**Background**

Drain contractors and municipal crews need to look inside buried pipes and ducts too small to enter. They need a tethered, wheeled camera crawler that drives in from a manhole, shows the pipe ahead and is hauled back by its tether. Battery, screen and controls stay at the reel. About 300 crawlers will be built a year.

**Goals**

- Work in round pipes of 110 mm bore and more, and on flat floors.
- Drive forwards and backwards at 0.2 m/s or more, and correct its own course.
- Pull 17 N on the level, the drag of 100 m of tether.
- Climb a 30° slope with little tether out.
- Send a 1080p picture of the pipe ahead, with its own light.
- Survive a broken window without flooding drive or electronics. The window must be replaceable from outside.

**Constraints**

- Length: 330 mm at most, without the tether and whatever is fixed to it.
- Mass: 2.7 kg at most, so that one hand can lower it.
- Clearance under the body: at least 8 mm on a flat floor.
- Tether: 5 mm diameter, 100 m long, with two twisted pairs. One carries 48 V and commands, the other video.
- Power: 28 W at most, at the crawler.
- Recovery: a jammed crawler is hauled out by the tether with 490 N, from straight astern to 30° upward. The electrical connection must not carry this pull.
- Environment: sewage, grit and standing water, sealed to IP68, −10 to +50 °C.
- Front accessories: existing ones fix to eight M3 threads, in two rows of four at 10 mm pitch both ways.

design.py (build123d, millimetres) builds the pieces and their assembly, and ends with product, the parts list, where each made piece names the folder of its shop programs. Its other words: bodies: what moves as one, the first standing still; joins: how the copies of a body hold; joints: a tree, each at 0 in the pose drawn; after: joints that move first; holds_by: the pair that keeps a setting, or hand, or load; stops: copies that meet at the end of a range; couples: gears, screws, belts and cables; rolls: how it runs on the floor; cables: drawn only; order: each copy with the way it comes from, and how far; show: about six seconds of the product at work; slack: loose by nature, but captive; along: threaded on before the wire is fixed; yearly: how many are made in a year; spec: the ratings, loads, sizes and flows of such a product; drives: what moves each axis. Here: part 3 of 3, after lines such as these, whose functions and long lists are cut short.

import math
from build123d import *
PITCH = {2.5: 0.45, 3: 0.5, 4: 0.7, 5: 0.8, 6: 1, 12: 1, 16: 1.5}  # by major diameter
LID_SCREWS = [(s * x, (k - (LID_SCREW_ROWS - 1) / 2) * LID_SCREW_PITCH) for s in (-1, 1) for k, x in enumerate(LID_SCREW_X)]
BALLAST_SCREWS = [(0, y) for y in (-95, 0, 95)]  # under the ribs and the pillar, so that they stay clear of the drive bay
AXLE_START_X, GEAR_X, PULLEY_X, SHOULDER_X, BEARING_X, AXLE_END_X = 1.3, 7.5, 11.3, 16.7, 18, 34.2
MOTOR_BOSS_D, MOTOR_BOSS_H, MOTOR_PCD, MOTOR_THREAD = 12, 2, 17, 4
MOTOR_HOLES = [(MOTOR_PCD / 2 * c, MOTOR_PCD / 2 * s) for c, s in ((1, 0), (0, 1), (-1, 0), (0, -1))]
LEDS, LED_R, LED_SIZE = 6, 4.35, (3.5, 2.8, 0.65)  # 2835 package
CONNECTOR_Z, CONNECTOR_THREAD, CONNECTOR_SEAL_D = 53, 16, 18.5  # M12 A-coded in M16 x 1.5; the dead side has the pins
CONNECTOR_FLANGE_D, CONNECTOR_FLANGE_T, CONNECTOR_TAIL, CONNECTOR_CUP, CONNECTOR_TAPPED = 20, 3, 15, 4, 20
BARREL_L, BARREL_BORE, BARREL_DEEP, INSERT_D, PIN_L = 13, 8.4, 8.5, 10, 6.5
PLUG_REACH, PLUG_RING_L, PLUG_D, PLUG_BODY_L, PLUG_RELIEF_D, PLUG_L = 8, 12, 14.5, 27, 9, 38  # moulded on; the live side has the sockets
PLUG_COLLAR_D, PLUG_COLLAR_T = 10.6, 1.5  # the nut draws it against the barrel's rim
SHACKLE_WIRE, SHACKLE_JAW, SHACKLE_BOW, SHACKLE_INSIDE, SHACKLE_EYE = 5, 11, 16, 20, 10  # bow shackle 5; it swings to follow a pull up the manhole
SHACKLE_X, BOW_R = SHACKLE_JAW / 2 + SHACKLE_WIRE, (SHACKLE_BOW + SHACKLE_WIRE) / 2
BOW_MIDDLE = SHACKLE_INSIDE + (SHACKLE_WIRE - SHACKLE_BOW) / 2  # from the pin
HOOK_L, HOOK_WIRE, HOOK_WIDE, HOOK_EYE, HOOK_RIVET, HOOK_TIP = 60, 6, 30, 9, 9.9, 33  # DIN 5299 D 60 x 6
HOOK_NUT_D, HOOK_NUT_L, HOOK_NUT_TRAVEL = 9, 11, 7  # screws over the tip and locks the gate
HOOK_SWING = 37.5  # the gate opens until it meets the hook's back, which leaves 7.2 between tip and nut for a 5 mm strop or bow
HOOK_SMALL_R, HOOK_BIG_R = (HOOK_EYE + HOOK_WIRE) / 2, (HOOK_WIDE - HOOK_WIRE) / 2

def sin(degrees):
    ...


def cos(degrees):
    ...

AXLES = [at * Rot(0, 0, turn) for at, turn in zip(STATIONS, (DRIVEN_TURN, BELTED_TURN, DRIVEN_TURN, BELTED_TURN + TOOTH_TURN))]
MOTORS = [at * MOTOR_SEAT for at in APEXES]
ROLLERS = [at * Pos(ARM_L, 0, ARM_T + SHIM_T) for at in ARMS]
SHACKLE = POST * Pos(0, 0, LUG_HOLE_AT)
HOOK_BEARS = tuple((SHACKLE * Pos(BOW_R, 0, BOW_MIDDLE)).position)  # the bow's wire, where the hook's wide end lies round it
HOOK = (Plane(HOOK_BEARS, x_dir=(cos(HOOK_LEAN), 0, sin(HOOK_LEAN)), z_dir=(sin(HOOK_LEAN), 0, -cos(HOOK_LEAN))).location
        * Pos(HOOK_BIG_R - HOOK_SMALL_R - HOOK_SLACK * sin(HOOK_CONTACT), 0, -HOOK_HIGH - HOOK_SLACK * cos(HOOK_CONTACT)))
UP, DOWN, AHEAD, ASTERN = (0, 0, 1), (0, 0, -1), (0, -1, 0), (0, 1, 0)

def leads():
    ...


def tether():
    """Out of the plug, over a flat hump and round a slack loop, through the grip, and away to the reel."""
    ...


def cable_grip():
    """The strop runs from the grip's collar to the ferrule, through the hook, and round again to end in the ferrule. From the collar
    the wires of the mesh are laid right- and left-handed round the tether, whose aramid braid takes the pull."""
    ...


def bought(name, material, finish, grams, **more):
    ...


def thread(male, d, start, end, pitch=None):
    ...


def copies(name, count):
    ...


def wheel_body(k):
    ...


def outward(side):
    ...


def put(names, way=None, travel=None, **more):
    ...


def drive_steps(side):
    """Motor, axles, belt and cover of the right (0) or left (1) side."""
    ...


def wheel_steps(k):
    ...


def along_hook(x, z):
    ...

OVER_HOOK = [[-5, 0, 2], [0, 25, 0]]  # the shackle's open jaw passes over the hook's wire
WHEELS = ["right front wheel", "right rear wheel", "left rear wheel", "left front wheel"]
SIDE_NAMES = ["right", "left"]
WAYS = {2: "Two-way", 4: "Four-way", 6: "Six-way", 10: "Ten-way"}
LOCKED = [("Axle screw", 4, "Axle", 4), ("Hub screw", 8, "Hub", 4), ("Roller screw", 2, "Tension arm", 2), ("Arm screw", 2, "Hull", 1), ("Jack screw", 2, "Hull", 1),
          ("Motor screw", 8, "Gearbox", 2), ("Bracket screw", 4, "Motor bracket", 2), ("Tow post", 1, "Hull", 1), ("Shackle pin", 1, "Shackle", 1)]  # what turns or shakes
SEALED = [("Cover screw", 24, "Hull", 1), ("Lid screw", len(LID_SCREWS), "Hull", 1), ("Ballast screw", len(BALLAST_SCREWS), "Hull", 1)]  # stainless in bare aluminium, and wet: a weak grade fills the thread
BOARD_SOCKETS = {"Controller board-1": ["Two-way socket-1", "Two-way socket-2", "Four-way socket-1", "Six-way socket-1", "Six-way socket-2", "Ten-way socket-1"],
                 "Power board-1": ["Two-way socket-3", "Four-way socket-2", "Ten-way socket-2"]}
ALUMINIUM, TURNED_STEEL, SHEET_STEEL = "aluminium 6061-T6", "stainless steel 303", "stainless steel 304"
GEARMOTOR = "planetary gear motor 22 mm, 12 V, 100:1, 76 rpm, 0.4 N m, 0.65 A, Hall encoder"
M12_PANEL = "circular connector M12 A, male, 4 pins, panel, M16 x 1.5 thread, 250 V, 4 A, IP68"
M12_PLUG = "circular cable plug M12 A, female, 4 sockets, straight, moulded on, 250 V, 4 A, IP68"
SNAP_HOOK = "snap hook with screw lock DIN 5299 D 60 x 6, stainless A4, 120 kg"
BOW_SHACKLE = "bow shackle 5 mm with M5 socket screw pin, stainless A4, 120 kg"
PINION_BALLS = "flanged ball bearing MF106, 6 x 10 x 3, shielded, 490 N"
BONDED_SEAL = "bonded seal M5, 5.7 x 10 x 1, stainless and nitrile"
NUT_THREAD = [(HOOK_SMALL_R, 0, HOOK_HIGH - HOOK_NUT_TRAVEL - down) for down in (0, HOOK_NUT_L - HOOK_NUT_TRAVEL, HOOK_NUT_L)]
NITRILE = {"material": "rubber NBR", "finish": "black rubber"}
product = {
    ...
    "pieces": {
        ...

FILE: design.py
        "V-ring": {"bought": "V-ring VA-008, axial shaft seal, nitrile", "grams": 0.15, **NITRILE},
        "Lip seal": {"bought": "rotary shaft seal 8 x 14 x 4, type AS, nbr, stainless spring", "grams": 0.8, **NITRILE},
        "Bonded seal ring": bought(BONDED_SEAL, SHEET_STEEL, "stainless steel", 0.3),
        "Bonded seal lip": {"bought": BONDED_SEAL, "grams": 0.02, **NITRILE},
        **{f"{name} {ring} ring": {"bought": f"BEARING {size}"} for name, size in (("Wheel bearing", 688), ("Rib bearing", 684), ("Roller", 623)) for ring in ("inner", "outer")},
        "Pinion bearing inner ring": bought(PINION_BALLS, "bearing steel 100Cr6", "steel", 0.3),
        "Pinion bearing outer ring": bought(PINION_BALLS, "bearing steel 100Cr6", "steel", 0.5),
        "Key": bought("steel key with round ends, 2 x 2 x 8, DIN 6885", "steel C45", "steel", 0.24),
        "Circlip": bought("shaft circlip DIN 471 6 x 0.7, groove 5.7 x 0.8", "spring steel", "blackened spring steel", 0.15, flexible=True),
        "Roller shim": bought("shim ring 3 x 6 x 1.5, steel, DIN 988", "steel C45", "steel", 0.25),
        "Timing belt": bought("timing belt HTD 3M, 4 wide, endless, 435 long, 145 teeth", "rubber", "black rubber", 4, flexible=True),
        "Axle bevel gear": bought("mitre gear module 0.8, 25 teeth, bore 6 with keyway, hardened steel", "steel C45", "blackened steel", 6),
        "Bevel pinion": bought("mitre gear module 0.8, 25 teeth, with ground shank 6 and D bore 4, hardened steel", "steel C45", "blackened steel", 7.5),
        "Gearbox": bought(GEARMOTOR, "steel", "steel", 38, threads=[thread(False, 2.5, (x, y, 0), (x, y, -MOTOR_THREAD)) for x, y in MOTOR_HOLES]),
        "Motor": bought(GEARMOTOR, "zinc steel", "grey zinc steel", 55),
        "Motor shaft": bought(GEARMOTOR, "steel C45", "steel", 2),
        "Window": bought("stepped glass window 15.3 and 12.3 x 3, toughened", "glass", "clear", 1.1),
        "Potting": bought("two-part epoxy potting resin, black", "resin", "black plastic", 0.01),
        "LED": bought("LED 2835, white, 3 V, 60 mA", "plastic", "white plastic", 0.02),
        "Camera module": bought("camera module 6 mm, 1080p, 3.3 V, 0.5 W", SHEET_STEEL, "#20285a plastic", 2),
        "Water sensor": bought("water sensor pad with comb electrodes, 3.3 V", "FR4", "gold", 0.2),
        "Desiccant": bought("silica gel sachet 1 g", "paper", "white", 1),
        **{f"{word} socket": bought(f"board socket JST GH, {ways} ways, top entry, 50 V, 1 A", "PA6", "#e8e0c8 plastic", 0.05 * ways) for ways, word in WAYS.items()},
        **{f"{word} plug": bought(f"crimp plug JST GH, {ways} ways, 50 V, 1 A", "PA6", "white plastic", 0.03 * ways) for ways, word in WAYS.items()},
        "Connector shell": bought(M12_PANEL, "stainless steel 316", "stainless steel", 24, threads=[
            thread(True, CONNECTOR_THREAD, (0, 0, -CONNECTOR_TAIL), (0, 0, 0)), thread(True, 12, (0, 0, CONNECTOR_FLANGE_T), (0, 0, BARREL_L))]),
        "Connector insert": bought(M12_PANEL, "pa66", "black plastic", 1.6),
        "Connector contacts": bought(M12_PANEL, "brass, gold plated", "gold", 1.3),
        "Tether plug body": bought(M12_PLUG, "pa66", "black plastic", 4),
        "Tether plug ring": bought(M12_PLUG, "stainless steel 316", "stainless steel", 5.5, threads=[thread(False, 12, (0, 0, 0), (0, 0, PLUG_REACH + PLUG_COLLAR_T))]),
        "Tether plug contacts": bought(M12_PLUG, "brass, gold plated", "gold", 0.6),
        "Shackle": bought(BOW_SHACKLE, "stainless steel 316", "polished stainless steel", 13, threads=[thread(False, 5, (SHACKLE_JAW / 2, 0, 0), (SHACKLE_X, 0, 0))]),
        "Shackle pin": bought(BOW_SHACKLE, "stainless steel 316", "stainless steel", 4.5, threads=[thread(True, 5, (0, 0, -SHACKLE_JAW - SHACKLE_WIRE), (0, 0, -2 * SHACKLE_X))]),
        "Snap hook": bought(SNAP_HOOK, "stainless steel 316", "polished stainless steel", 22),
        "Snap hook gate": bought(SNAP_HOOK, "stainless steel 316", "polished stainless steel", 6, threads=[thread(True, HOOK_WIRE, NUT_THREAD[0], NUT_THREAD[2])]),
        "Snap hook nut": bought(SNAP_HOOK, "stainless steel 316", "stainless steel", 2.7, threads=[thread(False, HOOK_WIRE, *NUT_THREAD[:2])]),
        "Eye sleeve": bought("pressed copper ferrule in white shrink sleeve, on a 2 kN stainless mesh cable grip for 5 mm cable with a 3 mm wire rope eye", "copper", "white plastic", 4),
        "Cable tie": bought("short nylon tie, 4.8 wide, closed round two 5 mm cables", "pa66", "white plastic", 0.6),
    },
    "bodies": {
        "frame": ["Hull-1"],
        **{name: wheel_body(k) for k, name in enumerate(WHEELS)},
        **{f"{side} motor shaft": [f"Motor shaft-{n}", f"Bevel pinion-{n}", *copies("Pinion bearing inner ring", 2 * n)[-2:]] for n, side in enumerate(SIDE_NAMES, 1)},
        **{f"{side} roller": [f"Roller outer ring-{n}"] for n, side in enumerate(SIDE_NAMES, 1)},
        "shackle": ["Shackle-1", "Shackle pin-1"],
        "hook": ["Snap hook-1"],
        "gate": ["Snap hook gate-1"],
        "gate nut": ["Snap hook nut-1"],
    },
    "joins": [
        *[[name, "Hull-1", "press"] for name in copies("Dowel", 2) + copies("Bracket dowel", 4)],
        *[[f"{a}-{n}", f"{b}-{n}", how] for n in (1, 2, 3, 4) for a, b, how in (
            ("Lip seal", "Bearing carrier", "press"), ("Wheel bearing inner ring", "Axle", "glue"), ("Rib bearing inner ring", "Axle", "press"), ("Circlip", "Axle", "snap"))],
        *[[f"Pinion bearing {ring} ring-{k + 1}", f"{host}-{k // 2 + 1}", how] for k in range(4)
          for ring, host, how in (("outer", "Motor bracket", "press"), ("inner", "Bevel pinion", "glue"))],
        *[[f"Bearing carrier-{k + 1}", f"Side cover-{k // 2 + 1}", "glue"] for k in range(4)],
        *[[f"{screw}-{k + 1}", f"{host}-{k * hosts // count + 1}", "glue"] for screw, count, host, hosts in LOCKED + SEALED for k in range(count)],  # removable threadlocker
        *[[name, "Camera housing-1", "glue"] for name in ("LED ring-1", "Camera module-1", *copies("Potting", 2))],
        *[[name, "LED ring-1", "solder"] for name in copies("LED", LEDS)],
        *[[name, board, "solder"] for board, names in BOARD_SOCKETS.items() for name in names],
        *[[name.replace("socket", "plug"), name, "press"] for names in BOARD_SOCKETS.values() for name in names],  # each plug latches
        ["Connector insert-1", "Connector shell-1", "press"], ["Water sensor-1", "Hull-1", "glue"], ["Desiccant-1", "Lid-1", "glue"],
    ],
    "joints": [
        *[{"name": name, "type": "hinge", "on": "frame", "moves": name, "at": list((at * Pos(0, 0, BEARING_X)).position), "axis": [1, 0, 0]} for name, at in zip(WHEELS, AXLES)],
        *[{"name": f"{side} motor shaft", "type": "hinge", "on": "frame", "moves": f"{side} motor shaft", "at": list(at.position), "axis": [0, 1, 0]}
          for side, at in zip(SIDE_NAMES, MOTORS)],
        *[{"name": f"{side} roller", "type": "hinge", "on": "frame", "moves": f"{side} roller", "at": list(at.position), "axis": [1, 0, 0]}
          for side, at in zip(SIDE_NAMES, ROLLERS)],
        {"name": "shackle", "type": "hinge", "on": "frame", "moves": "shackle", "at": list(SHACKLE.position), "axis": [1, 0, 0], "slack": True},
        {"name": "hook", "type": "hinge", "on": "shackle", "moves": "hook", "at": list(HOOK_BEARS), "axis": [0, 1, 0], "slack": True},  # free in the bow every way
        {"name": "gate", "type": "hinge", "on": "hook", "moves": "gate", "at": list((HOOK * Pos(HOOK_SMALL_R, 0, HOOK_RIVET)).position),
         "axis": list((HOOK * Pos(0, -1, 0)).position - HOOK.position), "range": [0, HOOK_SWING], "after": {"gate nut": 360 * HOOK_NUT_TRAVEL / PITCH[HOOK_WIRE]},
         "holds_by": ["Snap hook gate-1", "Snap hook-1"]},  # its own spring shuts it
        {"name": "gate nut", "type": "screw", "on": "gate", "moves": "gate nut", "at": list((HOOK * Pos(NUT_THREAD[0])).position), "axis": along_hook(0, -1),
         "pitch": PITCH[HOOK_WIRE], "range": [0, 360 * HOOK_NUT_TRAVEL / PITCH[HOOK_WIRE]]},
    ],
    "stops": [{"joint": "gate", "at": HOOK_SWING, "between": ["Snap hook gate-1", "Snap hook-1"]}],
    "couples": [
        *[{"follows": f"{side} motor shaft", "drive": WHEELS[2 * k], "ratio": 1, "between": [f"Bevel pinion-{k + 1}", f"Axle bevel gear-{k + 1}"]} for k, side in enumerate(SIDE_NAMES)],
        *[{"follows": WHEELS[2 * k + 1], "drive": WHEELS[2 * k], "between": [f"Pulley-{2 * k + 2}", f"Pulley-{2 * k + 1}"], "belt": f"Timing belt-{k + 1}"} for k in (0, 1)],
        *[{"follows": f"{side} roller", "drive": WHEELS[2 * k], "between": [f"Roller outer ring-{k + 1}", f"Pulley-{2 * k + 1}"], "belt": f"Timing belt-{k + 1}", "crossed": True}
          for k, side in enumerate(SIDE_NAMES)],  # the belt is open, and the roller runs on its back
    ],
    "drives": [{"joint": WHEELS[2 * k], "by": [f"Gearbox-{k + 1}", f"Motor shaft-{k + 1}"], "rated": 0.38, "peak": 0.55, "speed": 456} for k in (0, 1)],
    "rolls": {"along": list(AHEAD), "wheels": [[name, f"Tyre-{k + 1}"] for k, name in enumerate(WHEELS)]},
    "cables": [tether(), *cable_grip(), *leads()],

    "order": [
        put("Hull-1"), put("Ballast bar-1", DOWN, 10), put(copies("Ballast screw", len(BALLAST_SCREWS)), DOWN, 15),
        put(copies("Dowel", 2), UP, 15), put("Water sensor-1", outward(0), 35),
        *[step for stage in (0, 1) for side in (0, 1) for step in drive_steps(side)[stage]],
        {"group": "camera", "steps": [
            put("Camera housing-1"),
            {"group": "lamp", "steps": [put("LED ring-1"), put(copies("LED", LEDS), AHEAD, 5)]}, put("@lamp", AHEAD, 8),
            put("Camera module-1", ASTERN, 20), put("Module set screw-1", DOWN, 8), put(copies("Potting", 2), in_place="poured"), put("Camera O-ring-1", ASTERN, 25)]},
        put("@camera", AHEAD, 30), put("Camera set screw-1", UP, 8),
        put(["Light baffle-1", "Window gasket-1"], AHEAD, 8), put("Window-1", AHEAD, 6), put("Bezel-1", AHEAD, 5),
        put("Connector O-ring-1", ASTERN, 5), put(["Connector shell-1", "Connector insert-1", "Connector contacts-1"], ASTERN, 25),
        put("Tow post-1", ASTERN, 20),
        {"group": "electronics", "steps": [
            put("Board carrier-1"),
            *[step for board, names in BOARD_SOCKETS.items() for step in ({"group": board[:-2], "steps": [put(board), put(names, UP, 6)]}, put("@" + board[:-2], UP, 10))],
            put(copies("Board screw", 4), UP, 15)]},
        put("@electronics", UP, 25), put(copies("Carrier screw", 2), UP, 30),
        put([name.replace("socket", "plug") for names in BOARD_SOCKETS.values() for name in names], UP, 15),
        put("Lid O-ring-1", UP, 10), {"group": "lid", "steps": [put("Lid-1"), put("Desiccant-1", DOWN, 8)]}, put("@lid", UP, 15),
        put(copies("Lid screw", len(LID_SCREWS)), UP, 15),
        put(["Bonded seal ring-1", "Bonded seal lip-1"], ASTERN, 10), put("Test plug-1", ASTERN, 15),
        *[step for k in range(4) for step in wheel_steps(k)],
        put(["Tether plug body-1", "Tether plug ring-1", "Tether plug contacts-1"], ASTERN, 15),
        {"group": "tow", "steps": [put(["Snap hook-1", "Snap hook gate-1", "Snap hook nut-1"]), put("Shackle-1", path=OVER_HOOK)]},
        put("@tow", ASTERN, 15), put("Shackle pin-1", outward(1), 25),
        put("Eye sleeve-1", in_place="threaded"), put("Cable tie-1", in_place="tied"),  # they come on the strop, whose eye is clipped into the hook
    ],
    "show": [{"light": True, "seconds": 0.5}, {"move": {"roll": 480}, "seconds": 2.5}, {"move": {"roll": 420}, "seconds": 1},
             {"move": {"roll": 0}, "seconds": 2}],
    "spec": {"size": [None, 318, 70], "grams": 2590, "volts": 48, "watts": 28, "ip": 68,  # supply and sealing class
             "loads": [{"on": "Shackle-1", "newtons": 490, "way": list(ASTERN), "at": list((SHACKLE * Pos(0, 0, BOW_MIDDLE + SHACKLE_BOW / 2)).position)},
                       {"on": "Tow post-1", "newtons": 490, "way": [0, cos(30), sin(30)], "at": list(SHACKLE.position)}]},  # pulled upward, the shackle swings into line
}
